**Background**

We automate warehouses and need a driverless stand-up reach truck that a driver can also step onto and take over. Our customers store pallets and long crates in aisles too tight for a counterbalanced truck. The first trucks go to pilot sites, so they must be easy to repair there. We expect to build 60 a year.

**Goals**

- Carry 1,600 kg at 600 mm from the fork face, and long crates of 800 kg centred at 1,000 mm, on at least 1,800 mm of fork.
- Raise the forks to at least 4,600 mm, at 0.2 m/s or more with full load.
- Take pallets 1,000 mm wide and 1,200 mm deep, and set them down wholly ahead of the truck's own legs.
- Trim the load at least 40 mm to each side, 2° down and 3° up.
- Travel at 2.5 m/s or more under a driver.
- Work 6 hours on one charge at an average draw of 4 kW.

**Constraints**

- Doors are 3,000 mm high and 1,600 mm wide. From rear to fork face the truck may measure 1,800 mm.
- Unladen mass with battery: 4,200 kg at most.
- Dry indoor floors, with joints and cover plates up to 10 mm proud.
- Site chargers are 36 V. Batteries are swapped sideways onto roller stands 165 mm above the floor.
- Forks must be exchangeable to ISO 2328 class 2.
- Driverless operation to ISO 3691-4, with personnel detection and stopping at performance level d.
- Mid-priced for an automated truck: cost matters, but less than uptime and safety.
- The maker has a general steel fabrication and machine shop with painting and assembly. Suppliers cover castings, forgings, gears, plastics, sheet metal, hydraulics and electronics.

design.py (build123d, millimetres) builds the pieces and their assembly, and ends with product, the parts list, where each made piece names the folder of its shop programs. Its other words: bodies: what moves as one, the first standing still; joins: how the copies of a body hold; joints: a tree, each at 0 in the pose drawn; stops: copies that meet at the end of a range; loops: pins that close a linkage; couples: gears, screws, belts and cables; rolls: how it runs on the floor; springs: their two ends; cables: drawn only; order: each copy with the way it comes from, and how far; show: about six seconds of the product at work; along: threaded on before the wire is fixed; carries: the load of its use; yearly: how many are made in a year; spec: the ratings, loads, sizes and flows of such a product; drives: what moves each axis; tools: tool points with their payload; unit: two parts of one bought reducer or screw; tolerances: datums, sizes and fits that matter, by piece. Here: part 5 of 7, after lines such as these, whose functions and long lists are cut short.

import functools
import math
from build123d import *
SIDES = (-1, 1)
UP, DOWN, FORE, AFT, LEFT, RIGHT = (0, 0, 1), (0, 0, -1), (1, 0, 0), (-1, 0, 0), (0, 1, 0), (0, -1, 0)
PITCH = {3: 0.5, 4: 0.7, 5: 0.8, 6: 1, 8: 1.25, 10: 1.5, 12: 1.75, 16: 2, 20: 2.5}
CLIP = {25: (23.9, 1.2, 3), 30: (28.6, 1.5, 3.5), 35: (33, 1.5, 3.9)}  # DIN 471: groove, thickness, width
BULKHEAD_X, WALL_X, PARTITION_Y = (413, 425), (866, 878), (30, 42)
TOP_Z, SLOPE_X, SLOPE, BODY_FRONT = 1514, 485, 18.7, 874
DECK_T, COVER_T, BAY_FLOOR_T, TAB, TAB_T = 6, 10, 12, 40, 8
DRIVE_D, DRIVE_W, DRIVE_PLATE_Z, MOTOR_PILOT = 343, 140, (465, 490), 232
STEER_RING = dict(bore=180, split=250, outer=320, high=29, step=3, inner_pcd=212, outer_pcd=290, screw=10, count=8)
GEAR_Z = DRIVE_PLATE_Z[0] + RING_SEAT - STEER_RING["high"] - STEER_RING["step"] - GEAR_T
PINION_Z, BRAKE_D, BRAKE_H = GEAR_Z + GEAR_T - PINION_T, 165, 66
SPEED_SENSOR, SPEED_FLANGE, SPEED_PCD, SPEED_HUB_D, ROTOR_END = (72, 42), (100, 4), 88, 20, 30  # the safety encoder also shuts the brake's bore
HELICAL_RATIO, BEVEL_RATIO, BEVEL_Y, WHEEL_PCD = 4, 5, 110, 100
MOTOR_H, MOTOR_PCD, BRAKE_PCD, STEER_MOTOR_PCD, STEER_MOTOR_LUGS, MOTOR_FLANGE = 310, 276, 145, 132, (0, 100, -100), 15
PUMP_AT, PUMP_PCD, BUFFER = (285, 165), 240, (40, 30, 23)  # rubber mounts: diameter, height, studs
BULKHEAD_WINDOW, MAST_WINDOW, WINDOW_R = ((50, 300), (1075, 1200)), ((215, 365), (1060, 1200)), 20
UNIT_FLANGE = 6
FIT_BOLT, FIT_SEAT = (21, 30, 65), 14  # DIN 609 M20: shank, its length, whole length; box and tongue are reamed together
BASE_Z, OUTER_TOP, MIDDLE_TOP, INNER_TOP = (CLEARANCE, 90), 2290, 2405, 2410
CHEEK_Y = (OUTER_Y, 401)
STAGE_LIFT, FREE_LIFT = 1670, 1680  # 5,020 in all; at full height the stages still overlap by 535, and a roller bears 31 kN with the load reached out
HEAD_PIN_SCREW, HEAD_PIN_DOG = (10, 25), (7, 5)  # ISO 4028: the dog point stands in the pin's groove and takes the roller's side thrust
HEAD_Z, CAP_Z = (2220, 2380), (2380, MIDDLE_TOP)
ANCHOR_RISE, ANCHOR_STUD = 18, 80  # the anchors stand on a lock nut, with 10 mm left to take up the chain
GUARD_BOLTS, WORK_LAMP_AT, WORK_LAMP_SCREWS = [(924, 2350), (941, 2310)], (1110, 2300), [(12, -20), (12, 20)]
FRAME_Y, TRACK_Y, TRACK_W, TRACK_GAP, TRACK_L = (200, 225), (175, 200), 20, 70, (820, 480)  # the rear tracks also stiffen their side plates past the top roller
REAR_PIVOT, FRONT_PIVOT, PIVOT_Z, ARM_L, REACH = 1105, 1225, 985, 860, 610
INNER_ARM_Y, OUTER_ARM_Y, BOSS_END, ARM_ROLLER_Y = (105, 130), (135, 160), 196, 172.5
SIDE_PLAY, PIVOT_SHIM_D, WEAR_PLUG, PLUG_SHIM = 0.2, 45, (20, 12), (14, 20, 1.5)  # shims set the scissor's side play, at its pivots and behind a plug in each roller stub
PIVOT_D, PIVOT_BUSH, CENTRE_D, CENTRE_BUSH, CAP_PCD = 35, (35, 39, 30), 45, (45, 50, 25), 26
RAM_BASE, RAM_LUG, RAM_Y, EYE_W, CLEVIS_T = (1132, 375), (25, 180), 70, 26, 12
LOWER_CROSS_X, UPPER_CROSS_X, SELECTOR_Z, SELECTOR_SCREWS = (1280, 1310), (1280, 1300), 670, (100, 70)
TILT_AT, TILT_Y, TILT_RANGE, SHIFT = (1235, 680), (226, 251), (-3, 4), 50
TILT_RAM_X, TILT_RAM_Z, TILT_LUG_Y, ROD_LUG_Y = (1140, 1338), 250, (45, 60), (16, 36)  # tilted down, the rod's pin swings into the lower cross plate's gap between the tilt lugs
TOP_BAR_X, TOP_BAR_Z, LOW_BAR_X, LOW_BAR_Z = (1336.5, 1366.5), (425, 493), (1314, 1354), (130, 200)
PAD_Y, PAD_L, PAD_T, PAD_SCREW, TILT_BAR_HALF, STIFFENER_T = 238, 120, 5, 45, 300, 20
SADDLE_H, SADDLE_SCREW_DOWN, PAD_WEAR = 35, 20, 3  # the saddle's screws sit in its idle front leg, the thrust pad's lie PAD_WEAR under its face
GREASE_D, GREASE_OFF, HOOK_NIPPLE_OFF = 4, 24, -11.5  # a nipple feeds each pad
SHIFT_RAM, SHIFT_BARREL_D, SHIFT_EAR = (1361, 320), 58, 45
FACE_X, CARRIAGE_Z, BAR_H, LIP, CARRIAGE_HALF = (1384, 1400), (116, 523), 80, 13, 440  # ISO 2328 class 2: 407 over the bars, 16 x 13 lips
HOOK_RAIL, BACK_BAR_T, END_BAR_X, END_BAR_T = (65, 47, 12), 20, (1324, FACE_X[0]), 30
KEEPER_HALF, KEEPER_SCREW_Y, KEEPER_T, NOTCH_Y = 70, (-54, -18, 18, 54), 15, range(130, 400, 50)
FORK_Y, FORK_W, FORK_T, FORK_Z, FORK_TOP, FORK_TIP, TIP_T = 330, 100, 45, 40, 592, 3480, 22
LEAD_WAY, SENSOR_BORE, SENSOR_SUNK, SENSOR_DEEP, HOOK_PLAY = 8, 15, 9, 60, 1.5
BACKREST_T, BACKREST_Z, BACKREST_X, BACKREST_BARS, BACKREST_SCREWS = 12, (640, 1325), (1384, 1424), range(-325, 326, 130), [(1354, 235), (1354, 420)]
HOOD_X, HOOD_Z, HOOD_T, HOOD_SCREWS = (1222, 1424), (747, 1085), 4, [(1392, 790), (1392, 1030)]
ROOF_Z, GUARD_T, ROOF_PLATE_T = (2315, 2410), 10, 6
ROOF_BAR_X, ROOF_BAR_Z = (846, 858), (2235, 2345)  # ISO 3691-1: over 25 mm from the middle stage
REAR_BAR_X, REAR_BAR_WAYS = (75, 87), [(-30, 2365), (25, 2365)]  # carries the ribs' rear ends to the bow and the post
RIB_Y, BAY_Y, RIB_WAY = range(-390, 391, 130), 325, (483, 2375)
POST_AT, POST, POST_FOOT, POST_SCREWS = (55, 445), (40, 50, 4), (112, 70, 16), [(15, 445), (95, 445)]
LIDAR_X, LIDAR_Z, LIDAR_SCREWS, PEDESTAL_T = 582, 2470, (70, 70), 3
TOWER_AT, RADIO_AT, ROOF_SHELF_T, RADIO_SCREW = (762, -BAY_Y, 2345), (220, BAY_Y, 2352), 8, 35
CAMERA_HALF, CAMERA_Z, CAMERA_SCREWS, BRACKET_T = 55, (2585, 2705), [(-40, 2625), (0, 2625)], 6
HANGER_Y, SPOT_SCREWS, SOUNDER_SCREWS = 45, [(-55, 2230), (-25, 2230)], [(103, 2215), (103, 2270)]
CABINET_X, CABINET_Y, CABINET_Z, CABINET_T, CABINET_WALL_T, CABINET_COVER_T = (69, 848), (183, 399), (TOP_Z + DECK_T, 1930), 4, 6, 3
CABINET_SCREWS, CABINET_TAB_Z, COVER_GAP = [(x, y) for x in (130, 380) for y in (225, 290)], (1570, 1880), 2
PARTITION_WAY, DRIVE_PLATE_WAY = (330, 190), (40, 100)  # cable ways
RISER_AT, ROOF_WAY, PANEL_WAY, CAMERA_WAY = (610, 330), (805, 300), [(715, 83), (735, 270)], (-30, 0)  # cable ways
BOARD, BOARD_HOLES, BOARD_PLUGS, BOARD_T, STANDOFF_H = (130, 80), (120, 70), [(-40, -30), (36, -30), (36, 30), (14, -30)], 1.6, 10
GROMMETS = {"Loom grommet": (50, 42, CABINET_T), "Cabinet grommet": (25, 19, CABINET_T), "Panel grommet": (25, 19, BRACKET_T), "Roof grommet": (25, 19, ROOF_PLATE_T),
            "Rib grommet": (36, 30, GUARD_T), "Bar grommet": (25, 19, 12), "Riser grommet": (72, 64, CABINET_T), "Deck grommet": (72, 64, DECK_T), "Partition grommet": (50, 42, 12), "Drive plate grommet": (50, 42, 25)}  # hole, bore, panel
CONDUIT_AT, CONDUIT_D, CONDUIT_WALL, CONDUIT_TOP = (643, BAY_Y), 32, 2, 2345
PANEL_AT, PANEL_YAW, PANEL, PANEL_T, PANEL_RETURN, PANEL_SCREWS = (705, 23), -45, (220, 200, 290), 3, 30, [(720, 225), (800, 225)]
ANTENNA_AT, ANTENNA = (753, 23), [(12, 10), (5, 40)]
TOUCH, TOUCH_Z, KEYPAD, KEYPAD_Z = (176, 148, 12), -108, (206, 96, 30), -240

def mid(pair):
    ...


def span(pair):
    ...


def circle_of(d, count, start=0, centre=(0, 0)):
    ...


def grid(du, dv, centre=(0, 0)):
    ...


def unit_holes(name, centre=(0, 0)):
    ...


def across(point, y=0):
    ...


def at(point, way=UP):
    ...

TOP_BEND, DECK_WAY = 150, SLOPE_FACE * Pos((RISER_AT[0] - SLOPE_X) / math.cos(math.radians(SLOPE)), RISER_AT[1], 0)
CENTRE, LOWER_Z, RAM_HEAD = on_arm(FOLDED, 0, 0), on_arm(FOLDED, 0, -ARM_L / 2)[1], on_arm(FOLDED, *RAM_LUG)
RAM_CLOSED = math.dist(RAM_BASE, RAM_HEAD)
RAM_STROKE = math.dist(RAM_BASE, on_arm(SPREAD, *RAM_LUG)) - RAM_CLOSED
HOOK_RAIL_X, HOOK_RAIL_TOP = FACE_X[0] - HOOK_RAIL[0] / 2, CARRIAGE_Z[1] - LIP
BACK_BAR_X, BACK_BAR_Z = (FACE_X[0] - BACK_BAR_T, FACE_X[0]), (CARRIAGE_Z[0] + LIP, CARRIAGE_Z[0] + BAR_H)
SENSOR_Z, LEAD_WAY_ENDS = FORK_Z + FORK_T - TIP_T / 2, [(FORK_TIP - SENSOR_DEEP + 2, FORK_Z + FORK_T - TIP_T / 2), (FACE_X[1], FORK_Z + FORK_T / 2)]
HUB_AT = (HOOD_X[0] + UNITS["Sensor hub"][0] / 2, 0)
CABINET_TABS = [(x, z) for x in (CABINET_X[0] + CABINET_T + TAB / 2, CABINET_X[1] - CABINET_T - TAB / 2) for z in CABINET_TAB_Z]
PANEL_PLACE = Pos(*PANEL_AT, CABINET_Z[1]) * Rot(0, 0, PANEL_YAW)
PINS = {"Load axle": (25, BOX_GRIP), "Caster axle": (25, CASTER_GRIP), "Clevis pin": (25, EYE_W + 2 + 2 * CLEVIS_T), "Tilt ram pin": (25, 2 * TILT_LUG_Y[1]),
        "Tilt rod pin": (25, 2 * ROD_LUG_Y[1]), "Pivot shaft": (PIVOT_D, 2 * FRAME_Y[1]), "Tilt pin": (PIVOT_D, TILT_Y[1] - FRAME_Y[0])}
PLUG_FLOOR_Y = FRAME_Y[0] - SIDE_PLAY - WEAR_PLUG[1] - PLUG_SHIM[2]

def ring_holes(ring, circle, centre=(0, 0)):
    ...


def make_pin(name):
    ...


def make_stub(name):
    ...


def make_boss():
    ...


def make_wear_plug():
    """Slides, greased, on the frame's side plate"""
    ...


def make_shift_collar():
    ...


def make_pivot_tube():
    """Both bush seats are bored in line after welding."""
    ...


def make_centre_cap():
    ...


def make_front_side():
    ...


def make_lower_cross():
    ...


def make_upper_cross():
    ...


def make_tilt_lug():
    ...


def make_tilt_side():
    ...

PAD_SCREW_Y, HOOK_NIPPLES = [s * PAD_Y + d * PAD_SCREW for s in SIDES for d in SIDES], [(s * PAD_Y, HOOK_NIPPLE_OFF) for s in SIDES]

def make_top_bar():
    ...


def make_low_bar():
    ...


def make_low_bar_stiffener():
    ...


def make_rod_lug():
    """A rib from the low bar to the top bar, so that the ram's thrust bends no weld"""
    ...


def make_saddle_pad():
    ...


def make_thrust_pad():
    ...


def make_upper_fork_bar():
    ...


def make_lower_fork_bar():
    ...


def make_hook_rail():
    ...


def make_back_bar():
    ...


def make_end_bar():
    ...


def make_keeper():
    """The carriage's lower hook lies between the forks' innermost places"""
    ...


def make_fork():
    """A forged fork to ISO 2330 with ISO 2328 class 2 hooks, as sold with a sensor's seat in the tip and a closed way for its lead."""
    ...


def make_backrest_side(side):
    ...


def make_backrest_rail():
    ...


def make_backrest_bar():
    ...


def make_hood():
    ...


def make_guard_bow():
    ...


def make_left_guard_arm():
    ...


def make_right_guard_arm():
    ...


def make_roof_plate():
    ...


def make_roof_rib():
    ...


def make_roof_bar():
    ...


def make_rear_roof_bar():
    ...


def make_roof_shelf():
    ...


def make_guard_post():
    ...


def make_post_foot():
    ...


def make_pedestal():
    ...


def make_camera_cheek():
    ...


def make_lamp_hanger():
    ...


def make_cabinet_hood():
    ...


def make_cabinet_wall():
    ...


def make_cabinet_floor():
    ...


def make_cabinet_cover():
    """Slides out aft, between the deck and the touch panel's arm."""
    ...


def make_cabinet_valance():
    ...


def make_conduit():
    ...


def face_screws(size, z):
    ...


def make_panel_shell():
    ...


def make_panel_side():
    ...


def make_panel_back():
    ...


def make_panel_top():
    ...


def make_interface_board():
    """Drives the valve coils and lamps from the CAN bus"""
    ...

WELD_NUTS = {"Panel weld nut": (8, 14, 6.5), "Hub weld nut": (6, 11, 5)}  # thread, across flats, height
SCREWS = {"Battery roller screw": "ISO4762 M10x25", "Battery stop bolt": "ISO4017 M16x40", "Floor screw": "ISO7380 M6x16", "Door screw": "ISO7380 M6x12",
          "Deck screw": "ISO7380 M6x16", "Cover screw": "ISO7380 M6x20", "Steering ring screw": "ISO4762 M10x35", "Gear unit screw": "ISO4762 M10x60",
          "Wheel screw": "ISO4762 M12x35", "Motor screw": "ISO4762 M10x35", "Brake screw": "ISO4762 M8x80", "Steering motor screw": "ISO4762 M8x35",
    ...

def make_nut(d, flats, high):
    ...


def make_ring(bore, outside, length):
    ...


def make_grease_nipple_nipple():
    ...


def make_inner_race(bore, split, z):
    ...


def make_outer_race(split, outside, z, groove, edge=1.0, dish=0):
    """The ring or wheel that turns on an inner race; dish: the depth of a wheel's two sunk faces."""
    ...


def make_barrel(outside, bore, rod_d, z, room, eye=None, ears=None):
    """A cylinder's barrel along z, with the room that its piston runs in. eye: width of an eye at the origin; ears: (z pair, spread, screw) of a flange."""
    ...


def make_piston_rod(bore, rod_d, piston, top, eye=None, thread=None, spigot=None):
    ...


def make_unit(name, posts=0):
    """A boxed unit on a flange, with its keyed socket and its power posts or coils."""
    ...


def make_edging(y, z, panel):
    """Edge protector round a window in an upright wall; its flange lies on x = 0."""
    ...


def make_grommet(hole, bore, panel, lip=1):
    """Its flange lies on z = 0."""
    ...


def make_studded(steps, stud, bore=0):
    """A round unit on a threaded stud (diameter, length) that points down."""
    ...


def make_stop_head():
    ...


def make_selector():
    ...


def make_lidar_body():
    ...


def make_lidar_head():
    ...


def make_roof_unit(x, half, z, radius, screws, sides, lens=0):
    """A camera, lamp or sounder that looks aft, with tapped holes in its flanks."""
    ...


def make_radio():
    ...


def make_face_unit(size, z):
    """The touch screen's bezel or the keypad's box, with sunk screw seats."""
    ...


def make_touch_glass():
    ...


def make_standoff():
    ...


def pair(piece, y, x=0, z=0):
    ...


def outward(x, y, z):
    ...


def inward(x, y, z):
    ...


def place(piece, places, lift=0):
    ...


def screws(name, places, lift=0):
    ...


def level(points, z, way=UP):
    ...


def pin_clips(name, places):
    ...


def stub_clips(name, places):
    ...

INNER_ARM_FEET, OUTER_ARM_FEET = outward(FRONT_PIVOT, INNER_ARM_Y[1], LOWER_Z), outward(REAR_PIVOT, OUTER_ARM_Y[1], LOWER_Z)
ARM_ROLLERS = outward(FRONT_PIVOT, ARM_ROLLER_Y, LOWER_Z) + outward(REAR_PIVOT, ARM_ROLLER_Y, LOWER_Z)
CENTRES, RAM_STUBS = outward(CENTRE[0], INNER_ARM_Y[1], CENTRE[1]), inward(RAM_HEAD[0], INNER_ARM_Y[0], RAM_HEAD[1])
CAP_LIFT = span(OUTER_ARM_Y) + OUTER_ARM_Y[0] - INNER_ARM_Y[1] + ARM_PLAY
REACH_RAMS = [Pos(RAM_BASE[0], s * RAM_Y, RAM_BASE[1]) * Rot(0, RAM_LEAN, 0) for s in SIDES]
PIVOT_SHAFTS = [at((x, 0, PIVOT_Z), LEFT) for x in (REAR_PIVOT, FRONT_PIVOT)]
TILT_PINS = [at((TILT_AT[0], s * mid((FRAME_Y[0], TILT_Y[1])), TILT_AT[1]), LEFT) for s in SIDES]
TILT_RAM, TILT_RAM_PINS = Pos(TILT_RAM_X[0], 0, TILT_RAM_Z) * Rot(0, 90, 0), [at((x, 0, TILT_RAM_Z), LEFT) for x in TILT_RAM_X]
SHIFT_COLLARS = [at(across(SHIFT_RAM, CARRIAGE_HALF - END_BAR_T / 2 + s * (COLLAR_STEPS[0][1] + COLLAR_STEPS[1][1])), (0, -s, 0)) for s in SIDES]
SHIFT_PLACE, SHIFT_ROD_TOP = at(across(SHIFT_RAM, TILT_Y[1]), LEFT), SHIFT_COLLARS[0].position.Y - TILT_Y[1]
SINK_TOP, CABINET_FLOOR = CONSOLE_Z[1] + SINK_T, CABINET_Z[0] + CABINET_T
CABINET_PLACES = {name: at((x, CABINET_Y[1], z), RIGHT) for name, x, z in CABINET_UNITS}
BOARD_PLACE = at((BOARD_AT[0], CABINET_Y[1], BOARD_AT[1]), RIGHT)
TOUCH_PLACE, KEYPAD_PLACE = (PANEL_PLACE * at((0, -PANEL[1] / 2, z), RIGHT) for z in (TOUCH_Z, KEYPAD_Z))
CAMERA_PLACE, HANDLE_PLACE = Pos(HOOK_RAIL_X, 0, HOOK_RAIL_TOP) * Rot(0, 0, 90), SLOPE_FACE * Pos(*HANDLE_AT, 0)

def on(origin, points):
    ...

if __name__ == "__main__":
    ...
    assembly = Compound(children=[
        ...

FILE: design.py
        PIVOT_SHAFTS[0] * make_pivot_tube(),  # Pivot tube-1
        *place(make_boss(), outward(FRONT_PIVOT, OUTER_ARM_Y[1], PIVOT_Z)),  # Outer arm boss
        *place(make_ring(*PIVOT_BUSH), inward(REAR_PIVOT, BOSS_END, PIVOT_Z) + inward(FRONT_PIVOT, BOSS_END, PIVOT_Z)),  # Pivot bush
        *place(make_ring(PIVOT_D, PIVOT_SHIM_D, FRAME_Y[0] - BOSS_END - SIDE_PLAY), inward(REAR_PIVOT, FRAME_Y[0], PIVOT_Z) + inward(FRONT_PIVOT, FRAME_Y[0], PIVOT_Z)),  # Pivot shim
        *place(make_pin("Pivot shaft"), PIVOT_SHAFTS),  # Pivot shaft
        *pin_clips("Pivot shaft", PIVOT_SHAFTS),  # Pivot circlip
        *place(make_stub("Centre stub"), CENTRES),  # Centre stub
        *place(make_ring(*CENTRE_BUSH), outward(CENTRE[0], OUTER_ARM_Y[0], CENTRE[1])),  # Centre bush
        *place(make_centre_cap(), CENTRES, CAP_LIFT),  # Centre cap
        *screws("Centre cap screw", [q for p in circle_of(CAP_PCD, 3) for centre in CENTRES for q in on(centre, [p])], CAP_LIFT + 6),  # Centre cap screw
        *place(make_stub("Inner arm stub"), INNER_ARM_FEET),  # Inner arm stub
        *place(make_stub("Outer arm stub"), OUTER_ARM_FEET),  # Outer arm stub
        *place(make_inner_race(30, 48, (0, 19)), ARM_ROLLERS),  # Arm roller inner ring
        *place(make_outer_race(48.4, TRACK_GAP - 0.5, (0.5, 23.5), 9.5, 2), ARM_ROLLERS),  # Arm roller
        *stub_clips("Inner arm stub", INNER_ARM_FEET) + stub_clips("Outer arm stub", OUTER_ARM_FEET),  # Arm roller circlip
        *place(make_ring(*PLUG_SHIM), ARM_ROLLERS, PLUG_FLOOR_Y - ARM_ROLLER_Y),  # Plug shim
        *place(make_wear_plug(), ARM_ROLLERS, PLUG_FLOOR_Y + PLUG_SHIM[2] - ARM_ROLLER_Y),  # Wear plug
        *place(make_stub("Ram stub"), RAM_STUBS),  # Ram stub
        *stub_clips("Ram stub", RAM_STUBS),  # Ram circlip
        *place(make_barrel(50, 40, 25, (48, RAM_CLOSED - 42), (62, 92 + RAM_STROKE), EYE_W), REACH_RAMS),  # Reach cylinder barrel
        *place(make_piston_rod(40, 25, (62, 92), RAM_CLOSED, EYE_W), REACH_RAMS),  # Reach cylinder rod
        *pair(make_front_side(), mid(FRAME_Y)),  # Front frame side
        Pos(LOWER_CROSS_X[0], 0, 0) * make_lower_cross(),  # Lower cross plate-1
        Pos(UPPER_CROSS_X[0], 0, 0) * make_upper_cross(),  # Upper cross plate-1
        *pair(make_tilt_lug(), mid(TILT_LUG_Y), TILT_RAM_X[0], TILT_RAM_Z),  # Tilt lug
        Pos(UPPER_CROSS_X[0], 0, SELECTOR_Z) * make_selector(),  # Selector valve-1
        *screws("Selector screw", on(at((UPPER_CROSS_X[1], 0, SELECTOR_Z), FORE), grid(*SELECTOR_SCREWS))),  # Selector screw
        # Tilt frame
        TILT_RAM * make_barrel(76, 63, 30, (22, 140), (34, 112), 2 * TILT_LUG_Y[0] - 1),  # Tilt cylinder barrel-1
        TILT_RAM * make_piston_rod(63, 30, (57, 82), span(TILT_RAM_X), 2 * ROD_LUG_Y[0] - 1),  # Tilt cylinder rod-1
        TILT_RAM_PINS[0] * make_pin("Tilt ram pin"),  # Tilt ram pin-1
        TILT_RAM_PINS[1] * make_pin("Tilt rod pin"),  # Tilt rod pin-1
        *pin_clips("Tilt ram pin", TILT_RAM_PINS[:1]) + pin_clips("Tilt rod pin", TILT_RAM_PINS[1:]),  # Tilt ram circlip
        *pair(make_tilt_side(), mid(TILT_Y)),  # Tilt frame side
        *place(make_ring(*PIVOT_BUSH[:2], span(TILT_Y)), outward(TILT_AT[0], TILT_Y[0], TILT_AT[1])),  # Tilt bush
        *place(make_pin("Tilt pin"), TILT_PINS),  # Tilt pin
        *pin_clips("Tilt pin", TILT_PINS),  # Tilt circlip
        Pos(mid(TOP_BAR_X), 0, mid(TOP_BAR_Z)) * make_top_bar(),  # Tilt top bar-1
        Pos(mid(LOW_BAR_X), 0, mid(LOW_BAR_Z)) * make_low_bar(),  # Tilt low bar-1
        Pos(LOW_BAR_X[0], 0, mid(LOW_BAR_Z)) * make_low_bar_stiffener(),  # Low bar stiffener-1
        *pair(make_rod_lug(), mid(ROD_LUG_Y)),  # Rod lug
        *place(make_saddle_pad(), [Pos(mid(TOP_BAR_X), s * PAD_Y, TOP_BAR_Z[1] + PAD_T) * Rot(180, 0, 90) for s in SIDES]),  # Saddle pad
        *place(make_thrust_pad(), [at((LOW_BAR_X[1], s * PAD_Y, mid(LOW_BAR_Z)), FORE) for s in SIDES]),  # Thrust pad
        *screws("Pad screw", [at((TOP_BAR_X[1] + PAD_T, y, TOP_BAR_Z[1] + PAD_T - SADDLE_SCREW_DOWN), FORE) for y in PAD_SCREW_Y] + [at((BACK_BAR_X[0] - PAD_WEAR, y, mid(LOW_BAR_Z)), FORE) for y in PAD_SCREW_Y], -0.2),  # Pad screw
        *place(make_grease_nipple_nipple(), [at((LOW_BAR_X[0], s * (PAD_Y + GREASE_OFF), mid(LOW_BAR_Z)), AFT) for s in SIDES] + level([(HOOK_RAIL_X + u, y) for y, u in HOOK_NIPPLES], HOOK_RAIL_TOP)),  # Grease nipple
        SHIFT_PLACE * make_barrel(SHIFT_BARREL_D, 50, 25, (-170, 40), (-105 - SHIFT, -75 + SHIFT), ears=((0, 14), SHIFT_EAR, 10)),  # Sideshift cylinder barrel-1
        SHIFT_PLACE * make_piston_rod(50, 25, (-105, -75), SHIFT_ROD_TOP, thread=12),  # Sideshift cylinder rod-1
        *screws("Shift ram screw", on(SHIFT_PLACE, [(0, s * SHIFT_EAR) for s in SIDES]), 14),  # Shift ram screw
        *place(make_shift_collar(), SHIFT_COLLARS),  # Shift collar
        *screws("Shift rod screw", [SHIFT_COLLARS[1] * Rot(180, 0, 0)]),  # Shift rod screw
        # Fork carriage
        Pos(FACE_X[0], 0, CARRIAGE_Z[1]) * make_upper_fork_bar(),  # Upper fork bar-1
        Pos(FACE_X[0], 0, CARRIAGE_Z[0]) * make_lower_fork_bar(),  # Lower fork bar-1
        CAMERA_PLACE * Rot(180, 0, 0) * make_hook_rail(),  # Hook rail-1
        Pos(mid(BACK_BAR_X), 0, mid(BACK_BAR_Z)) * make_back_bar(),  # Back bar-1
        *pair(make_end_bar(), CARRIAGE_HALF - END_BAR_T / 2),  # End bar
        Pos(mid(BACK_BAR_X), 0, BACK_BAR_Z[0]) * make_keeper(),  # Keeper-1
        *screws("Keeper screw", level([(mid(BACK_BAR_X), y) for y in KEEPER_SCREW_Y], BACK_BAR_Z[0], DOWN), KEEPER_T),  # Keeper screw
        *pair(make_fork(), FORK_Y),  # Fork
        *pair(make_studded([(26, 8), (14, 5), (30, 14)], (20, 22)), FORK_Y, mid(FACE_X), FORK_TOP),  # Fork latch
        *pair(make_ring(3, 15.3, FORK_TOP - 22 - HOOK_RAIL_TOP - 3), FORK_Y, mid(FACE_X), HOOK_RAIL_TOP + 3),  # Fork latch pin
        *place(make_studded([(SENSOR_BORE - 1, 3)], (12, 45)), [at((FORK_TIP - SENSOR_SUNK, s * FORK_Y, SENSOR_Z), FORE) for s in SIDES]),  # Fork tip sensor
        Pos(0, -CARRIAGE_HALF - BACKREST_T / 2, 0) * make_backrest_side(-1),  # Right backrest side-1
        Pos(0, CARRIAGE_HALF + BACKREST_T / 2, 0) * make_backrest_side(1),  # Left backrest side-1
        *place(make_backrest_rail(), [Pos(mid(BACKREST_X), 0, z) for z in (BACKREST_Z[0] + BACKREST_T / 2, BACKREST_Z[1] - 10 - BACKREST_T / 2)]),  # Backrest rail
        *place(make_backrest_bar(), [Pos(mid(BACKREST_X), y, BACKREST_Z[0] + BACKREST_T) for y in BACKREST_BARS]),  # Backrest bar
        *screws("Backrest screw", [p for x, z in BACKREST_SCREWS for p in outward(x, CARRIAGE_HALF, z)], BACKREST_T),  # Backrest screw
        make_hood(),  # Sensor hood-1
        *screws("Hood screw", [p for x, z in HOOD_SCREWS for p in outward(x, CARRIAGE_HALF + BACKREST_T, z)], HOOD_T),  # Hood screw
        Pos(*HUB_AT, HOOD_Z[1]) * make_unit("Sensor hub"),  # Sensor hub-1
        *place(make_nut(*WELD_NUTS["Hub weld nut"]), level(unit_holes("Sensor hub", HUB_AT), HOOD_Z[1] - HOOD_T, DOWN)),  # Hub weld nut
        *screws("Hub screw", level(unit_holes("Sensor hub", HUB_AT), HOOD_Z[1]), UNIT_FLANGE),  # Hub screw
        CAMERA_PLACE * make_unit("Pallet camera"),  # Pallet camera-1
        *screws("Pallet camera screw", on(CAMERA_PLACE, unit_holes("Pallet camera")), UNIT_FLANGE),  # Pallet camera screw
        # Overhead guard and its sensors
        Pos(0, 0, ROOF_Z[0]) * make_guard_bow(),  # Guard bow-1
        make_right_guard_arm(),  # Right guard arm-1
        make_left_guard_arm(),  # Left guard arm-1
        Pos(0, 0, ROOF_Z[1]) * make_roof_plate(),  # Roof plate-1
        *place(make_roof_rib(), [Pos(0, y, 0) for y in RIB_Y]),  # Roof rib
        Pos(ROOF_BAR_X[0], 0, 0) * make_roof_bar(),  # Roof bar-1
        Pos(REAR_BAR_X[0], 0, 0) * make_rear_roof_bar(),  # Rear roof bar-1
        *place(make_roof_shelf(), [Pos(*TOWER_AT[:2], TOWER_AT[2] - ROOF_SHELF_T), Pos(*RADIO_AT)]),  # Roof shelf
        Pos(*POST_AT, TOP_Z + POST_FOOT[2]) * make_guard_post(),  # Guard post-1
        Pos(0, 0, TOP_Z) * make_post_foot(),  # Post foot-1
        *screws("Post screw", level(POST_SCREWS, TOP_Z), POST_FOOT[2]),  # Post screw
        *screws("Guard bolt", [p for x, z in GUARD_BOLTS for p in outward(x, CHEEK_Y[1], z)], GUARD_T),  # Guard bolt
        Pos(LIDAR_X, -BAY_Y, ROOF_Z[1]) * make_pedestal(),  # Lidar pedestal-1
        Pos(LIDAR_X, -BAY_Y, LIDAR_Z) * make_lidar_body(),  # Lidar body-1
        Pos(LIDAR_X, -BAY_Y, LIDAR_Z) * make_lidar_head(),  # Lidar head-1
        *screws("Lidar screw", level(grid(*LIDAR_SCREWS, (LIDAR_X, -BAY_Y)), LIDAR_Z, DOWN), PEDESTAL_T),  # Lidar screw
        *pair(make_camera_cheek(), CAMERA_HALF + BRACKET_T / 2),  # Camera cheek
        make_roof_unit((-95, 68), CAMERA_HALF, CAMERA_Z, 14, CAMERA_SCREWS, SIDES, 56),  # Vision sensor-1
        Pos(0, HANGER_Y, 0) * make_lamp_hanger(),  # Lamp hanger-1
        make_roof_unit((-87, 1), HANGER_Y, (2173, 2289), 18, SPOT_SCREWS, [1], 50),  # Spot lamp-1
        make_roof_unit((53, 153), HANGER_Y, (2158, 2299), 10, SOUNDER_SCREWS, [1], 60),  # Sounder-1
        Pos(*RADIO_AT) * make_radio(),  # Radio-1
        *screws("Roof unit screw", [p for x, z in CAMERA_SCREWS for p in outward(x, CAMERA_HALF + BRACKET_T, z)] + [at((x, HANGER_Y + BRACKET_T, z), LEFT) for x, z in SPOT_SCREWS + SOUNDER_SCREWS]
                + on(Pos(*RADIO_AT) * Pos(0, 0, ROOF_SHELF_T), [(0, s * RADIO_SCREW) for s in SIDES])),  # Roof unit screw
        Pos(*TOWER_AT) * make_studded([(44, 25), (38, 42), (35, 2), (38, 40), (35, 2), (38, 40)], (16, 18)),  # Signal tower-1
        Pos(*TOWER_AT) * Pos(0, 0, -ROOF_SHELF_T - 8) * make_nut(16, 24, 8),  # Tower lock nut-1
        # Cabinet and touch panel
        Pos(0, 0, CABINET_Z[0]) * make_cabinet_floor(),  # Cabinet floor-1
        make_cabinet_hood(),  # Cabinet hood-1
        Pos(0, CABINET_Y[1], 0) * make_cabinet_wall(),  # Cabinet wall-1
        Pos(0, CABINET_Y[0], 0) * make_cabinet_valance(),  # Cabinet valance-1
        Pos(*CONDUIT_AT, CABINET_Z[1]) * make_conduit(),  # Conduit-1
        Pos(*CONDUIT_AT, CONDUIT_TOP) * make_grommet(CONDUIT_D - 2 * CONDUIT_WALL + 0.6, 23, 8, 0),  # Conduit bush-1
        Pos(*ROOF_WAY, CABINET_Z[1]) * make_grommet(*GROMMETS["Loom grommet"]),  # Loom grommet-1
        Pos(*PANEL_WAY[1], CABINET_Z[1]) * make_grommet(*GROMMETS["Cabinet grommet"]),  # Cabinet grommet-1
        Pos(*PANEL_WAY[0], CABINET_Z[1] + BRACKET_T) * make_grommet(*GROMMETS["Panel grommet"]),  # Panel grommet-1
        Pos(*CAMERA_WAY, ROOF_Z[1]) * make_grommet(*GROMMETS["Roof grommet"]),  # Roof grommet-1
        *place(make_grommet(*GROMMETS["Rib grommet"]), [at(across(RIB_WAY, y + GUARD_T / 2), LEFT) for y in RIB_Y[3:6]]),  # Rib grommet
        *place(make_grommet(*GROMMETS["Bar grommet"]), [at((REAR_BAR_X[1], *p), FORE) for p in REAR_BAR_WAYS]),  # Bar grommet
        Pos(*RISER_AT, CABINET_FLOOR) * make_grommet(*GROMMETS["Riser grommet"]),  # Riser grommet-1
        DECK_WAY * Pos(0, 0, DECK_T) * make_grommet(*GROMMETS["Deck grommet"]),  # Deck grommet-1
        at(across(PARTITION_WAY, PARTITION_Y[1]), LEFT) * make_grommet(*GROMMETS["Partition grommet"]),  # Partition grommet-1
        Pos(*DRIVE_PLATE_WAY, DRIVE_PLATE_Z[1]) * make_grommet(*GROMMETS["Drive plate grommet"]),  # Drive plate grommet-1
        Pos(BULKHEAD_X[1], mid(BULKHEAD_WINDOW[0]), 0) * make_edging(*BULKHEAD_WINDOW, span(BULKHEAD_X)),  # Bulkhead edging-1
        *pair(make_edging(*MAST_WINDOW, span(WALL_X)), mid(MAST_WINDOW[0]), WALL_X[1]),  # Front wall edging
        *screws("Cabinet screw", level(CABINET_SCREWS, CABINET_FLOOR)),  # Cabinet screw
        CABINET_PLACES["Computer"] * make_unit("Computer"),  # Computer-1
        CABINET_PLACES["Safety controller"] * make_unit("Safety controller"),  # Safety controller-1
        *screws("Cabinet unit screw", [p for name, origin in CABINET_PLACES.items() for p in on(origin, unit_holes(name))], UNIT_FLANGE),  # Cabinet unit screw
        *place(make_standoff(), on(BOARD_PLACE, grid(*BOARD_HOLES))),  # Standoff
        BOARD_PLACE * Pos(0, 0, STANDOFF_H) * make_interface_board(),  # Interface board-1
        *screws("Board screw", on(BOARD_PLACE, grid(*BOARD_HOLES)), STANDOFF_H + BOARD_T),  # Board screw
        Pos(0, CABINET_Y[0], 0) * make_cabinet_cover(),  # Cabinet cover-1
        *screws("Cabinet cover screw", [at((x, CABINET_Y[0], z), RIGHT) for x, z in CABINET_TABS], CABINET_COVER_T),  # Cabinet cover screw
        PANEL_PLACE * make_panel_shell(),  # Panel shell-1
        PANEL_PLACE * Pos(-PANEL[0] / 2, 0, 0) * make_panel_side(),  # Panel side-1
        PANEL_PLACE * make_panel_back(),  # Panel back-1
        Pos(0, 0, CABINET_Z[1]) * make_panel_top(),  # Panel top-1
        Pos(*ANTENNA_AT, CABINET_Z[1] + BRACKET_T) * make_studded(ANTENNA, (6, 10)),  # Antenna-1
        *place(make_nut(*WELD_NUTS["Panel weld nut"]), level(PANEL_SCREWS, CABINET_Z[1] - CABINET_T, DOWN)),  # Panel weld nut
        *screws("Panel screw", level(PANEL_SCREWS, CABINET_Z[1]), BRACKET_T),  # Panel screw
        TOUCH_PLACE * make_face_unit(TOUCH, 12),  # Touch screen bezel-1
        TOUCH_PLACE * make_touch_glass(),  # Touch screen glass-1
        *screws("Touch screen screw", on(TOUCH_PLACE, face_screws(TOUCH, 0)), 12),  # Touch screen screw
        KEYPAD_PLACE * make_face_unit(KEYPAD, 12),  # Keypad box-1
        *place(make_ring(6, 30, 12), on(KEYPAD_PLACE, [(-66, -12), (-16, -12)]), KEYPAD[2]),  # Keypad button
        KEYPAD_PLACE * Pos(52, -8, KEYPAD[2] - 11) * make_stop_head(),  # Keypad emergency stop button-1
        *screws("Keypad screw", on(KEYPAD_PLACE, face_screws(KEYPAD, 0)), 12),  # Keypad screw
    ])


# ================================================================ The product
def of(text):
    """Copies by name and number: "Bulkhead, Sill 1-2, Rocker 1 3"."""
    copies = []
    for item in text.split(","):
        words = item.split()
        numbers = [w for w in words if w[0].isdigit()]
        name = " ".join(words[:len(words) - len(numbers)])
        copies += [f"{name}-{k}" for n in numbers or ["1"] for k in range(int(n.split("-")[0]), int(n.split("-")[-1]) + 1)]
    return copies


def made(material, finish, names):
    return {name.strip(): {"folder": name.strip().lower().replace(" ", "_"), "material": material, "finish": finish} for name in names.split(",")}


def bought(name, finish, material, parts, **more):
    """One unit: {part: grams} or {part: (grams, finish or None, threads...)}."""
    entries = {}
    for part, data in parts.items():
        grams, own, *threads = data if isinstance(data, tuple) else (data, None)
        entries[part] = {"bought": name, "finish": own or finish, "material": material, "grams": grams, **({"threads": threads} if threads else {}), **more}
    return entries

def thread(d, start, way, length, male=False, pitch=None):
    return {"male": male, "d": d, "pitch": pitch or PITCH[d], "from": list(start), "to": list(Vector(start) + Vector(way) * length)}


def stud(d, length, pitch=None):
    return thread(d, (0, 0, 0), DOWN, length, True, pitch)


def flank_threads(points, half, sides):
    return [thread(6, (x, s * half, z), (0, -s, 0), 14) for x, z in points for s in sides]


def joined(kind, table):
    return [[of(a)[0], b, kind] for a, others in table.items() for b in of(others)]


def in_pairs(kind, *texts):
    return [[a, b, kind] for first, second in zip(texts[::2], texts[1::2]) for a, b in zip(of(first), of(second))]


def hinge(name, on, point, axis, moves=None, **more):
    return {"name": name, "type": "hinge", "on": on, "moves": moves or name, "at": list(point), "axis": list(axis), **more}


def slide(name, on, point, axis, travel, moves=None, **more):
    return {**hinge(name, on, point, axis, moves, range=list(travel), **more), "type": "slide"}


def put(text, way=None, travel=0):
    copies = [text] if text[0] == "@" else of(text)
    return {"put": copies, **({"from": list(way), "travel": travel} if way else {})}


def lead(text, *moves):
    return {**put(text), "path": [list(m) for m in moves]}


def each(text, way, travel):
    return [{"put": [copy], "from": list(way), "travel": travel} for copy in of(text)]


def sides(text, travel, ways=(RIGHT, LEFT)):
    """Odd copies from the first way, even ones from the second."""
    return [{"put": [c for c in of(text) if int(c.split("-")[-1]) % 2 == odd], "from": list(way), "travel": travel} for odd, way in zip((1, 0), ways)]


def group(name, *steps):
    return {"group": name, "steps": list(steps)}


def normal(place):
    return tuple(round(c, 5) for c in Plane(place).z_dir)


def back(way):
    return tuple(-c for c in way)


DARK, ORANGE, GREY, BLACK, BRIGHT = "#2a2d2b paint", "#d48a1c paint", "#8d9194 paint", "#1b1c1d plastic", "zinc steel"
S355, S235, CRMO = "structural steel S355", "mild steel S235", "alloy steel 42CrMo4"
HANDS, INWARD = ("right", "left"), (LEFT, RIGHT)
SHIELD_THREADS = [thread(8, (*p, MOTOR_H), DOWN, 20) for p in circle_of(BRAKE_PCD, 3)]
LENGTH_OF_BAY = WALL_X[0] - BULKHEAD_X[1]

PIECES = {
    **made(S355, DARK, """Skirt, Bulkhead, Front wall, Partition, Belly plate, Bay floor, Console floor, Drive plate, Pump shelf, Sill, Sill keeper, Ledge, Cover tab, Wheel cover, Belly rib,
        Deck, Floor plate, Retainer, Retainer tongue, Caster post, Spring post, Caster arm, Caster arm lug, Caster disc, Caster leg, Cross tube, Torque arm, Leg bar,
        Wheel box side, Wheel box nose, Rocker stub, Rocker, Mast base, Outer rail, Mast cheek, Mast crossbar, Mast collar, Guard bracket, Sensor shelf, Middle head,
        Middle cap, Middle foot, Inner foot, Inner tie, Inner head, Roller stub, Crosshead, Sheave stub, Rear frame side, Rear frame foot, Rear frame web, Anchor shelf,
        Clevis lug, Rear frame top, Inner arm, Arm tube, Outer arm, Arm tie, Pivot tube, Outer arm boss, Centre stub, Centre cap, Inner arm stub, Outer arm stub,
        Ram stub, Front frame side, Lower cross plate, Upper cross plate, Tilt lug, Tilt frame side, Tilt top bar, Tilt low bar, Rod lug, Upper fork bar, Lower fork bar, Hook rail,
        Back bar, End bar, Keeper, Right backrest side, Left backrest side, Backrest rail, Backrest bar, Guard bow, Right guard arm, Left guard arm, Roof plate, Roof rib, Roof bar, Roof shelf, Guard post,
        Post foot, Camera cheek, Lamp hanger, Battery guide, Collar gusset, Roller pad, Guard stop, Right middle rail, Left middle rail, Right inner rail, Left inner rail,
        Carriage stop, Chain keeper, Low bar stiffener, Pulley stub, Rear roof bar, Post seat, Seat gusset, Drain tab"""),
    **made(S235, ORANGE, "Right shell, Left shell, Door, Hinge tab"),
    **made(S235, DARK, """Tank floor, Tank wall, Tank lid, Sensor hood, Lidar pedestal, Cabinet floor, Cabinet hood, Cabinet wall, Cabinet valance, Cabinet cover, Conduit, Panel shell, Panel side, Panel back, Panel top"""),
    **made("stainless steel 304", "stainless steel", "Right lamp guard, Left lamp guard"),
    **made(CRMO, "blackened steel", ", ".join([*PINS, "Head roller pin"])),
    **made("wear steel 450 HB", DARK, "Track bar, Long track bar"),
    **made("steel C45", "blackened steel", "Ring gear, Pinion, Sheave, Narrow sheave, Shift collar"),
    **made("spring steel", "spring steel", "Caster spring"),
    **made("aluminium 6061-T6", "aluminium", "Heat sink plate"),
    **made("ABS", "#202221 plastic", "Console cover"),
    **made("acetal (POM)", BLACK, "Saddle pad, Thrust pad, Wear plug"),
    **made("PC", "clear", "Mast screen"),
    **made("rubber NBR", "black rubber", "Floor mat"),
    **made("foam", BLACK, "Back pad"),
    **made("FR4", "green", "Interface board"),
    **{name: {"bought": size, "finish": BRIGHT if name in ("Battery stop bolt", "Guard bolt") else "blackened steel"} for name, size in SCREWS.items()},
    "Anchor nut": {"bought": "ISO4032 M16"},
    "Pump nut": {"bought": "ISO4032 M8"},
    "Pump mount nut": {"bought": "ISO4032 M8"},
    "Set screw": {"bought": "ISO4026 M8x20"},
    "Axle set screw": {"bought": "ISO4026 M6x20"},
    **{name: {"bought": f"shaft circlip DIN 471 {d} x {CLIP[d][1]}, groove {CLIP[d][0]} x {CLIP[d][1] + 0.1:g}", "finish": "blackened steel", "material": "spring steel", "flexible": True} for d, names in (
        (25, ("Clevis circlip", "Caster circlip", "Load axle circlip", "Ram circlip", "Tilt ram circlip")), (30, ("Arm roller circlip", "Pinion circlip")),
        (35, ("Sheave circlip", "Pivot circlip", "Tilt circlip"))) for name in names},
    "Sheave bore circlip": {"bought": "bore circlip DIN 472 72 x 2.5, groove 75 x 2.65", "finish": "blackened steel", "material": "spring steel", "flexible": True},
    "Anchor lock nut": {"bought": "ISO4035 M16"},
    "Tower lock nut": {"bought": "ISO4035 M16"},
    **{name: {"bought": f"weld nut DIN 929 M{d}", "finish": DARK, "material": "steel", "threads": [thread(d, (0, 0, 0), UP, high)]} for name, (d, _, high) in WELD_NUTS.items()},
    **bought("rubber edge protector for 12 mm plate", "black rubber", "rubber", {"Bulkhead edging": 50, "Front wall edging": 40}),
    **bought("rubber buffer mount 40 x 30 M8, two studs 23 mm", "black rubber", "rubber", {"Pump mount": (93, None, stud(8, BUFFER[2]), thread(8, (0, 0, BUFFER[1]), UP, BUFFER[2], True))}),
    **bought("button head screw ISO 7380 M12 x 40, 10.9", "blackened steel", "steel", {"Pulley screw": (42, None, stud(12, 40))}),
    **bought("hexagon fit bolt DIN 609 M20 x 65, 8.8, shank 21 k6", "blackened steel", "steel", {"Wheel box bolt": (235, None, thread(20, (0, 0, -FIT_BOLT[1]), DOWN, FIT_BOLT[2] - FIT_BOLT[1], True))}),
    **bought("dog point set screw ISO 4028 M10 x 25, 45H", "blackened steel", "steel", {"Head pin screw": (11, None, stud(HEAD_PIN_SCREW[0], HEAD_PIN_SCREW[1] - HEAD_PIN_DOG[1]))}),
    **bought("large washer ISO 7093 M16", BRIGHT, "steel", {"Large washer": 41}),
    **bought("large washer ISO 7093 M6", "blackened steel", "steel", {"Cover washer": 2.8, "Screen washer": 2.8}),
    **{name: {"bought": f"rubber grommet for a {hole} mm hole, {hole} x {bore}, {t} mm panel", "finish": "black rubber", "material": "rubber"} for name, (hole, bore, t) in GROMMETS.items()},
    **bought("conduit end bush 32", BLACK, "rubber", {"Conduit bush": 3}),
    **bought("lock nut M22 x 1.5", BRIGHT, "steel", {"Panel nut": (14, None, thread(22, (0, 0, 0), UP, 6, pitch=1.5))}),
    **bought("parallel key DIN 6885 A 8 x 7 x 28", "steel", "steel", {"Pinion key": 12}),
    **bought("hexagon standoff M3 x 10, male and female", "brass", "brass", {"Standoff": (2, None, stud(3, 6), thread(3, (0, 0, STANDOFF_H), DOWN, 7))}),
    **bought("wrapped composite bush 35 x 39 x 30", "bronze", "steel", {"Pivot bush": 50}),
    **bought("wrapped composite bush 35 x 39 x 25", "bronze", "steel", {"Tilt bush": 42}),
    **bought("wrapped composite bush 45 x 50 x 25", "bronze", "steel", {"Centre bush": 70}),
    **bought("wrapped composite bush 30 x 34 x 12", "bronze", "steel", {"Rocker bush": 18}),
    **bought("wrapped composite bush 25 x 28 x 25", "bronze", "steel", {"Caster bush": 23}),
    **bought("grease nipple M6, DIN 71412 A, straight", BRIGHT, "steel", {"Grease nipple": (3.1, None, stud(6, 5.5))}),
    **bought("weld-on bullet hinge 16 x 100, 90 kg a pair", ORANGE, "steel", {"Door hinge pin": 93, "Door hinge socket": 57, "Door hinge ring": (1.8, "brass")}),
    # Wheels, bearings, chain fittings
    **bought("polyurethane drive wheel 343 x 140", BLACK, "polyurethane", {"Drive wheel": 24000}),
    **bought("polyurethane wheel 190 x 56 with ball bearings", BLACK, "polyurethane", {"Caster wheel": 3600, "Caster wheel bearing": (450, "steel")}),
    **bought("polyurethane load wheel 127 x 92 with ball bearings", BLACK, "polyurethane", {"Load wheel": 3700, "Load wheel bearing": (700, "steel")}),
    **bought("sealed four-point slewing bearing 180 x 320 x 32", "steel", "steel", {"Steering bearing outer ring": 6600, "Steering bearing inner ring": 5000}),
    **bought("sealed four-point slewing bearing 60 x 170 x 24", "steel", "steel", {"Caster bearing outer ring": 2000, "Caster bearing inner ring": 1150}),
    **bought("sealed mast roller bearing 45 x 113", "steel", "steel", {"Mast roller": 1300, "Mast roller inner ring": 530}),
    **bought("shim pack DIN 988 45 x 55, 3 mm, picked at assembly", "steel", "steel", {"Roller shim": 18}),
    **bought("shim pack DIN 988 30 x 42, 3 mm, picked at assembly", "steel", "steel", {"Free ram shim": 16}),
    **bought("shim pack DIN 988 35 x 45, 3.8 mm, picked at assembly", "steel", "steel", {"Pivot shim": 18}),
    **bought("shim pack DIN 988 14 x 20, 1.5 mm, picked at assembly", "steel", "steel", {"Plug shim": 2}),
    **bought("mast hose pulley 180 x 28 with sealed ball bearing, for an M12 screw", BLACK, "PA6", {"Hose pulley": 950, "Hose pulley hub": (110, "steel")}),
    **bought("sealed track roller bearing 30 x 70", "steel", "steel", {"Arm roller": 350, "Arm roller inner ring": 165}),
    **bought("double-row ball bearing 3207 2RS 35 x 72 x 27", "steel", "steel", {"Sheave bearing outer ring": 270, "Sheave bearing inner ring": 170}),
    **bought("leaf chain anchor BL634 M16", "blackened steel", "steel", {"Chain anchor": (290, None, stud(16, ANCHOR_STUD))}),
    **bought("battery roller 60 x 441 with tapped spindle", "steel", "steel", {"Battery roller": (4200, None, thread(10, (0, 0, 0), UP, 20), thread(10, (0, 0, LENGTH_OF_BAY), DOWN, 20))}),
    **bought("spring-loaded fork locking pin M20", "blackened steel", "steel", {"Fork latch": (160, None, stud(20, 22)), "Fork latch pin": 75}),
    **bought("forged fork ISO 2330, class 2A, 100 x 45 x 2035, with sensor seat and cable way", DARK, "steel", {
        "Fork": (85000, None, thread(20, (mid(FACE_X), 0, FORK_TOP), DOWN, 30), thread(12, (FORK_TIP - SENSOR_SUNK, 0, SENSOR_Z), AFT, SENSOR_DEEP - SENSOR_SUNK, pitch=1))}),
    # Traction and steering
    **bought("helical and bevel drive gearbox 20:1", GREY, "cast iron", {
        "Gear unit case": (31000, None, *(thread(10, (*p, GEAR_Z), DOWN, 21) for p in ring_holes(STEER_RING, "inner_pcd"))), "Gear unit input pinion": (950, "steel"),
        "Gear unit bevel shaft": (5800, "steel"), "Gear unit output": (6200, "steel", *(thread(12, (*p, 40), UP, 21.5) for p in circle_of(WHEEL_PCD, 5)))}),
    **bought("AC traction motor 36 V 5.6 kW with encoder", GREY, "steel", {"Traction motor stator": 27000, "Traction motor end shield": (4500, "aluminium", *SHIELD_THREADS),
                                                                              "Traction motor rotor": (16000, "steel", thread(8, (0, 0, MOTOR_H + ROTOR_END), DOWN, 19))}),
    **bought("spring-applied brake 60 N m 24 V 50 W", BRIGHT, "steel", {"Brake magnet": (6300, None, *(thread(4, (*p, BRAKE_H), DOWN, 12) for p in circle_of(SPEED_PCD, 2, 90))), "Brake disc": 750}),
    **bought("two-channel safety encoder 24 V for speed and direction, PL d", "aluminium", "aluminium", {"Safety encoder": 380, "Safety encoder hub": (150, "steel", stud(8, 14))}),
    **bought("steering motor 36 V 0.7 kW with encoder and planetary gearbox 50:1", GREY, "steel", {"Steering motor": 11000, "Steering motor output": (750, "steel")}),
    **bought("absolute multi-turn safety encoder 24 V, PL d, with CAN, a safe second output and measuring pinion, module 4, 18 teeth", "aluminium", "aluminium", {"Steering encoder": 260, "Steering encoder pinion": (130, BLACK)}),
    # Hydraulics
    **bought("AC pump motor 36 V 11 kW with encoder and gear pump 19 cm3", GREY, "steel", {"Pump motor": 44000, "Pump motor end shield": (4500, "aluminium"), "Gear pump": (4800, "aluminium")}),
    **bought("hydraulic hose stud M33 x 2 with face seal", BRIGHT, "steel", {"Tank stud": (180, None, stud(33, 12, 2))}),
    **bought("hydraulic check valve stud M33 x 2, 0.5 bar, with face seal", BRIGHT, "steel", {"Return check valve": (230, None, stud(33, 12, 2))}),
    **bought("hydraulic hose stud M18 x 1.5 with face seal", BRIGHT, "steel", {"Drain stud": (70, None, stud(18, 12, 1.5))}),
    **bought("self-closing oil drain valve with cap, bulkhead M22 x 1.5", "brass", "brass", {"Drain valve": (170, None, stud(22, 32, 1.5))}),
    **bought("spin-on return filter 10 micron 60 l/min with bypass", "aluminium", "aluminium", {"Return filter": 1500}),
    **bought("tank breather and filler M33 x 2 with seal and dipstick", BLACK, "PA6", {"Breather": (220, None, stud(33, 12, 2))}),
    **bought("closed-centre proportional hydraulic valve block 200 bar, four coils 24 V 20 W, relief and load check valves", "aluminium", "aluminium", {"Valve block": 6500}),
    **bought("hydraulic selector valve, three coils 24 V 20 W", "aluminium", "aluminium", {"Selector valve": (3200, None, *(thread(8, (0, y, z), AFT, 20) for y, z in grid(*SELECTOR_SCREWS)))}),
    **bought(f"hydraulic lift cylinder 56/45 x {STAGE_LIFT} with hose-burst valve", DARK, "steel", {
        "Lift cylinder barrel": (25000, None, thread(12, (0, 0, 0), UP, 26)), "Lift cylinder rod": (27000, "chrome", thread(16, (0, 0, CAP_Z[0] - BASE_Z[1]), DOWN, 34))}),
    **bought(f"hydraulic free-lift cylinder 80/70 x {FREE_LIFT // 2} with hose-burst valve", DARK, "steel", {"Free lift cylinder barrel": 14500, "Free lift cylinder rod": (20500, "chrome")}),
    **bought(f"hydraulic cylinder 40/25 x {RAM_STROKE:.0f} with eyes and stroke sensor", DARK, "steel", {"Reach cylinder barrel": 3200, "Reach cylinder rod": (1800, "chrome")}),
    **bought("hydraulic cylinder 63/30 x 53 with eyes and stroke sensor", DARK, "steel", {"Tilt cylinder barrel": 3000, "Tilt cylinder rod": (1600, "chrome")}),
    **bought("hydraulic cylinder 50/25 x 100 with flange and stroke sensor", DARK, "steel", {
        "Sideshift cylinder barrel": 2500, "Sideshift cylinder rod": (1300, "chrome", thread(12, (0, 0, SHIFT_ROD_TOP), DOWN, 26))}),
    # Supply and control
    **bought("lead-acid traction battery 36 V 875 Ah", DARK, "steel", {"Battery tray": 120000, "Battery cells": (790000, BLACK)}),
    **bought("battery connector 36 V, 350 housing with 450 A contacts for 107 mm2, mated pair", "#9a9c9c plastic", "PC", {"Battery connector": 620}),
    **bought("AC inverter 36 V 450 A with CAN, brake output and two-channel torque-off input", BLACK, "aluminium", {"Inverter": 2900}),
    **bought("AC steering inverter 36 V 70 A with CAN and two-channel torque-off input", BLACK, "aluminium", {"Steering controller": 1000}),
    **bought("main contactor 36 V 600 A with mirror contact, coil 24 V", BLACK, "PA6", {"Main contactor": 1100}),
    **bought("fuse holder with fuses 355 A and 250 A", BLACK, "PA6", {"Fuse holder": 320}),
    **bought("fuse holder with fuse 50 A", BLACK, "PA6", {"Steering fuse": 120}),
    **bought("fuse holder with fuse 30 A", BLACK, "PA6", {"Control fuse": 120}),
    **bought("DC converter 36 V to 24 V 20 A with remote on input", "aluminium", "aluminium", {"Converter": 950}),
    **bought("vehicle master controller 24 V with CAN", BLACK, "aluminium", {"Master controller": 650}),
    **bought("fan 120 x 38 24 V 6 W with finger guards", BLACK, "PBT", {"Fan": 290}),
    **bought("fanless navigation computer 24 V 60 W", "aluminium", "aluminium", {"Computer": 3400}),
    **bought("safety controller 24 V 8 W, PL d, with motion monitor and four two-channel relay outputs 6 A", "#e0c020 plastic", "PC", {"Safety controller": 700}),
    **bought("CAN sensor and valve hub 24 V, IP67", BLACK, "PA6", {"Sensor hub": 750}),
    **bought("presence pedal switch 24 V", BLACK, "steel", {"Presence pedal": 900}),
    **bought("steering tiller with encoder 24 V", BLACK, "PA6", {"Tiller": (800, None, stud(22, 20, 1.5))}),
    **bought("multifunction control handle 24 V with CAN", BLACK, "PA6", {"Control handle": (600, None, stud(22, 24, 1.5))}),
    **bought("emergency stop button 22 mm with two breaking contacts", BLACK, "PA6", {"Emergency stop button body": (45, None, stud(22, 45, 1.5)), "Emergency stop button head": (15, "#c0281e plastic")}),
    **bought("key switch 22 mm, off and on, 24 V to 48 V", BLACK, "PA6", {"Key switch head": (12, None, stud(22, 16, 1.5)), "Key switch lock": (24, BRIGHT), "Key switch contacts": 31}),
    **bought("key selector switch 22 mm, manual and automatic, one making and one breaking contact 24 V", BLACK, "PA6", {
        "Mode switch head": (12, None, stud(22, 16, 1.5)), "Mode switch lock": (24, BRIGHT), "Mode switch contacts": 31}),
    **bought("touch screen 7 inch 24 V 8 W", "#b9bcbc plastic", "aluminium", {"Touch screen bezel": 600, "Touch screen glass": (70, "#16191c plastic")}),
    **bought("control station 24 V with two buttons and an emergency stop", "#b9bcbc plastic", "PC", {"Keypad box": 420, "Keypad button": (10, BLACK), "Keypad emergency stop button": (25, "#c0281e plastic")}),
    # Sensors and signals
    **bought("navigation lidar 24 V 36 W", "#27425e paint", "aluminium", {"Lidar body": (2000, None, *(thread(6, (*p, 0), UP, 14) for p in grid(*LIDAR_SCREWS))), "Lidar head": (400, BLACK)}),
    **bought("safety laser scanner 275 degrees, 24 V 4 W", BLACK, "aluminium", {"Safety scanner": 670}),
    **bought("3D vision sensor 24 V 16 W", BLACK, "aluminium", {"Vision sensor": (1900, None, *flank_threads(CAMERA_SCREWS, CAMERA_HALF, SIDES))}),
    **bought("pallet camera 24 V 5 W", BLACK, "aluminium", {"Pallet camera": 260}),
    **bought("draw-wire safety encoder 6 m 24 V, PL d, with CAN and a safe second output", BLACK, "aluminium", {"Lift sensor": 1500}),
    **bought("draw-wire end clip M5", BRIGHT, "steel", {"Wire clip": (12, None, stud(5, 10))}),
    **bought("photoelectric sensor M12 x 1 24 V", BRIGHT, "brass", {"Fork tip sensor": (30, None, stud(12, 45, 1))}),
    **bought("work lamp, LED, 24 V 18 W", BLACK, "aluminium", {"Work lamp": 380}),
    **bought("warning spot lamp, LED, 24 V 10 W", BLACK, "aluminium", {"Spot lamp": (750, None, *flank_threads(SPOT_SCREWS, HANGER_Y, [1]))}),
    **bought("travel sounder 24 V 6 W", BLACK, "ABS", {"Sounder": (650, None, *flank_threads(SOUNDER_SCREWS, HANGER_Y, [1]))}),
    **bought("industrial WLAN radio 24 V 8 W", BLACK, "ABS", {"Radio": (900, None, *(thread(6, (0, s * RADIO_SCREW, 0), DOWN, 14) for s in SIDES))}),
    **bought("Bluetooth stub antenna 2.4 GHz, stud mount, with coaxial lead", BLACK, "ABS", {"Antenna": (15, None, stud(6, 10))}),
    **bought("signal tower, LED, 24 V 4 W", "#d9a441 plastic", "PC", {"Signal tower": (190, None, stud(16, 18))}),
}

SHEAVE_WHEELS = of("Narrow sheave 1, Sheave 1, Narrow sheave 2, Sheave 2")
BODIES = {
    "chassis": of("Bulkhead"),
    "drive unit": of("Steering bearing inner ring, Ring gear, Gear unit case, Gear unit screw 1-8"),
    "drive wheel": of("Gear unit output, Drive wheel, Wheel screw 1-5"),
    "bevel shaft": of("Gear unit bevel shaft"),
    "traction rotor": of("Traction motor rotor, Gear unit input pinion, Brake disc, Safety encoder hub"),
    "steering pinion": of("Steering motor output, Pinion key, Pinion, Pinion circlip"),
    "encoder pinion": of("Steering encoder pinion"),
    "caster arm": of("Caster arm, Caster arm lug 1-2, Caster bush 1-2, Caster bearing outer ring, Caster ring screw 1-6"),
    "caster swivel": of("Caster bearing inner ring, Caster disc, Caster disc screw 1-6, Caster leg, Caster axle, Caster circlip 1-2, Caster wheel bearing 1-2"),
    **{f"caster wheel {k}": of(f"Caster wheel {k}") for k in (1, 2)},
    **{f"{hand} rocker": of(f"Rocker {n}, Rocker bush {n}, Load axle {n}, Load wheel bearing {n}, Load axle circlip {clips}, Axle set screw {clips}") for hand, n, clips in zip(HANDS, ("1-2", "3-4"), ("1-4", "5-8"))},
    **{f"load wheel {k}": of(f"Load wheel {k}") for k in range(1, 5)},
    "middle stage": of("""Right middle rail, Left middle rail, Chain keeper 1-2, Middle head, Middle cap 1-2, Middle foot, Middle foot screw 1-4, Lift cylinder rod 1-2, Ram head bolt 1-2, Roller stub 1-4,
        Mast roller inner ring 1-4, Roller shim 1-4, Pulley stub, Hose pulley hub, Pulley screw, Sheave stub 1, Sheave bearing inner ring 1-2, Sheave circlip 1-2"""),
    "inner stage": of("""Right inner rail, Left inner rail, Inner foot, Inner tie, Inner head, Roller stub 5-6, Mast roller inner ring 5-6, Roller shim 5-6,
        Carriage stop 1-2, Carriage stop screw 1-4, Free ram shim, Free lift cylinder barrel, Free ram screw 1-2, Chain anchor 3-6, Anchor nut 3-6, Anchor lock nut 3-6"""),
    "free ram": of("Free lift cylinder rod, Crosshead, Set screw 7, Chain keeper 3-4, Sheave stub 2-3, Sheave bearing inner ring 3-4, Sheave circlip 3-4"),
    **{f"sheave {k}": [wheel, *of(f"Sheave bearing outer ring {k}, Sheave bore circlip {k}")] for k, wheel in enumerate(SHEAVE_WHEELS, 1)},
    "hose pulley": of("Hose pulley"),
    **{f"mast roller {k}": of(f"Mast roller {k}") for k in range(1, 15)},
    "rear frame": of("""Rear frame side 1-2, Rear frame foot, Rear frame web, Anchor shelf, Clevis lug 1-4, Rear frame top, Rear top screw 1-4, Wire clip, Long track bar 1-4, Roller stub 7-12,
        Mast roller inner ring 7-12, Roller shim 7-12, Chain anchor 7-8, Anchor nut 7-8, Anchor lock nut 7-8, Pivot shaft 1, Pivot shim 1-2, Pivot circlip 1-2, Set screw 1-2, Clevis pin 3-4, Clevis circlip 5-8"""),
    "inner arms": of("""Inner arm 1-2, Arm tube 1-2, Pivot tube, Pivot bush 1-2, Centre stub 1-2, Centre cap 1-2, Centre cap screw 1-6, Inner arm stub 1-2,
        Arm roller inner ring 1-2, Arm roller circlip 1-2, Wear plug 1-2, Plug shim 1-2, Ram stub 1-2, Ram circlip 1-2"""),
    "outer arms": of("""Outer arm 1-2, Arm tie, Arm tie screw 1-4, Outer arm boss 1-2, Pivot bush 3-4, Centre bush 1-2, Outer arm stub 1-2, Arm roller inner ring 3-4, Arm roller circlip 3-4,
        Wear plug 3-4, Plug shim 3-4"""),
    **{f"arm roller {k}": of(f"Arm roller {k}") for k in range(1, 5)},
    **{f"{hand} reach {part}": of(f"Reach cylinder {part} {k}") for k, hand in enumerate(HANDS, 1) for part in ("barrel", "rod")},
    "front frame": of("""Front frame side 1-2, Lower cross plate, Upper cross plate, Tilt lug 1-2, Track bar 1-4, Selector valve, Selector screw 1-4, Pivot shaft 2, Pivot shim 3-4, Pivot circlip 3-4,
        Tilt pin 1-2, Tilt circlip 1-4, Set screw 3-6, Tilt ram pin, Tilt ram circlip 1-2"""),
    "tilt barrel": of("Tilt cylinder barrel"),
    "tilt rod": of("Tilt cylinder rod"),
    "tilt frame": of("""Tilt frame side 1-2, Tilt bush 1-2, Tilt top bar, Tilt low bar, Low bar stiffener, Rod lug 1-2, Tilt rod pin, Tilt ram circlip 3-4, Saddle pad 1-2, Thrust pad 1-2, Pad screw 1-8,
        Grease nipple 1-2, Sideshift cylinder barrel, Shift ram screw 1-2"""),
    "fork carriage": of("""Upper fork bar, Lower fork bar, Hook rail, Back bar, End bar 1-2, Keeper, Keeper screw 1-4, Sideshift cylinder rod, Shift collar 1-2, Shift rod screw, Fork 1-2, Fork latch 1-2,
        Fork latch pin 1-2, Fork tip sensor 1-2, Right backrest side, Left backrest side, Backrest rail 1-2, Backrest bar 1-6, Backrest screw 1-4, Sensor hood, Hood screw 1-4, Sensor hub, Hub screw 1-4, Hub weld nut 1-4,
        Pallet camera, Pallet camera screw 1-4, Grease nipple 3-4"""),
}

JOINS = [
    *joined("weld", {
        "Bulkhead": "Skirt, Right shell, Left shell, Partition, Belly plate, Bay floor, Console floor, Drive plate, Pump shelf, Sill keeper 1-2, Ledge 1-2, Battery guide 1-2",
        "Front wall": "Right shell, Left shell, Bay floor, Console floor, Sill 1-2, Sill keeper 1-2, Mast base, Mast cheek 1-2, Battery guide 3-4",
        "Partition": "Skirt, Belly plate, Belly rib, Drive plate, Pump shelf, Ledge 2, Cover tab 11 13", "Skirt": "Right shell, Left shell, Sill 1-2, Drive plate, Ledge 1, Cover tab 12 14",
        "Right shell": "Console floor, Cover tab 1-3", "Left shell": "Console floor, Pump shelf, Hinge tab 1-2, Cover tab 4-6, Post seat, Seat gusset", "Door": "Door hinge socket 1-2",
        "Belly plate": "Caster post 1-2, Spring post, Belly rib", "Post seat": "Seat gusset", "Drive plate": "Drain tab",
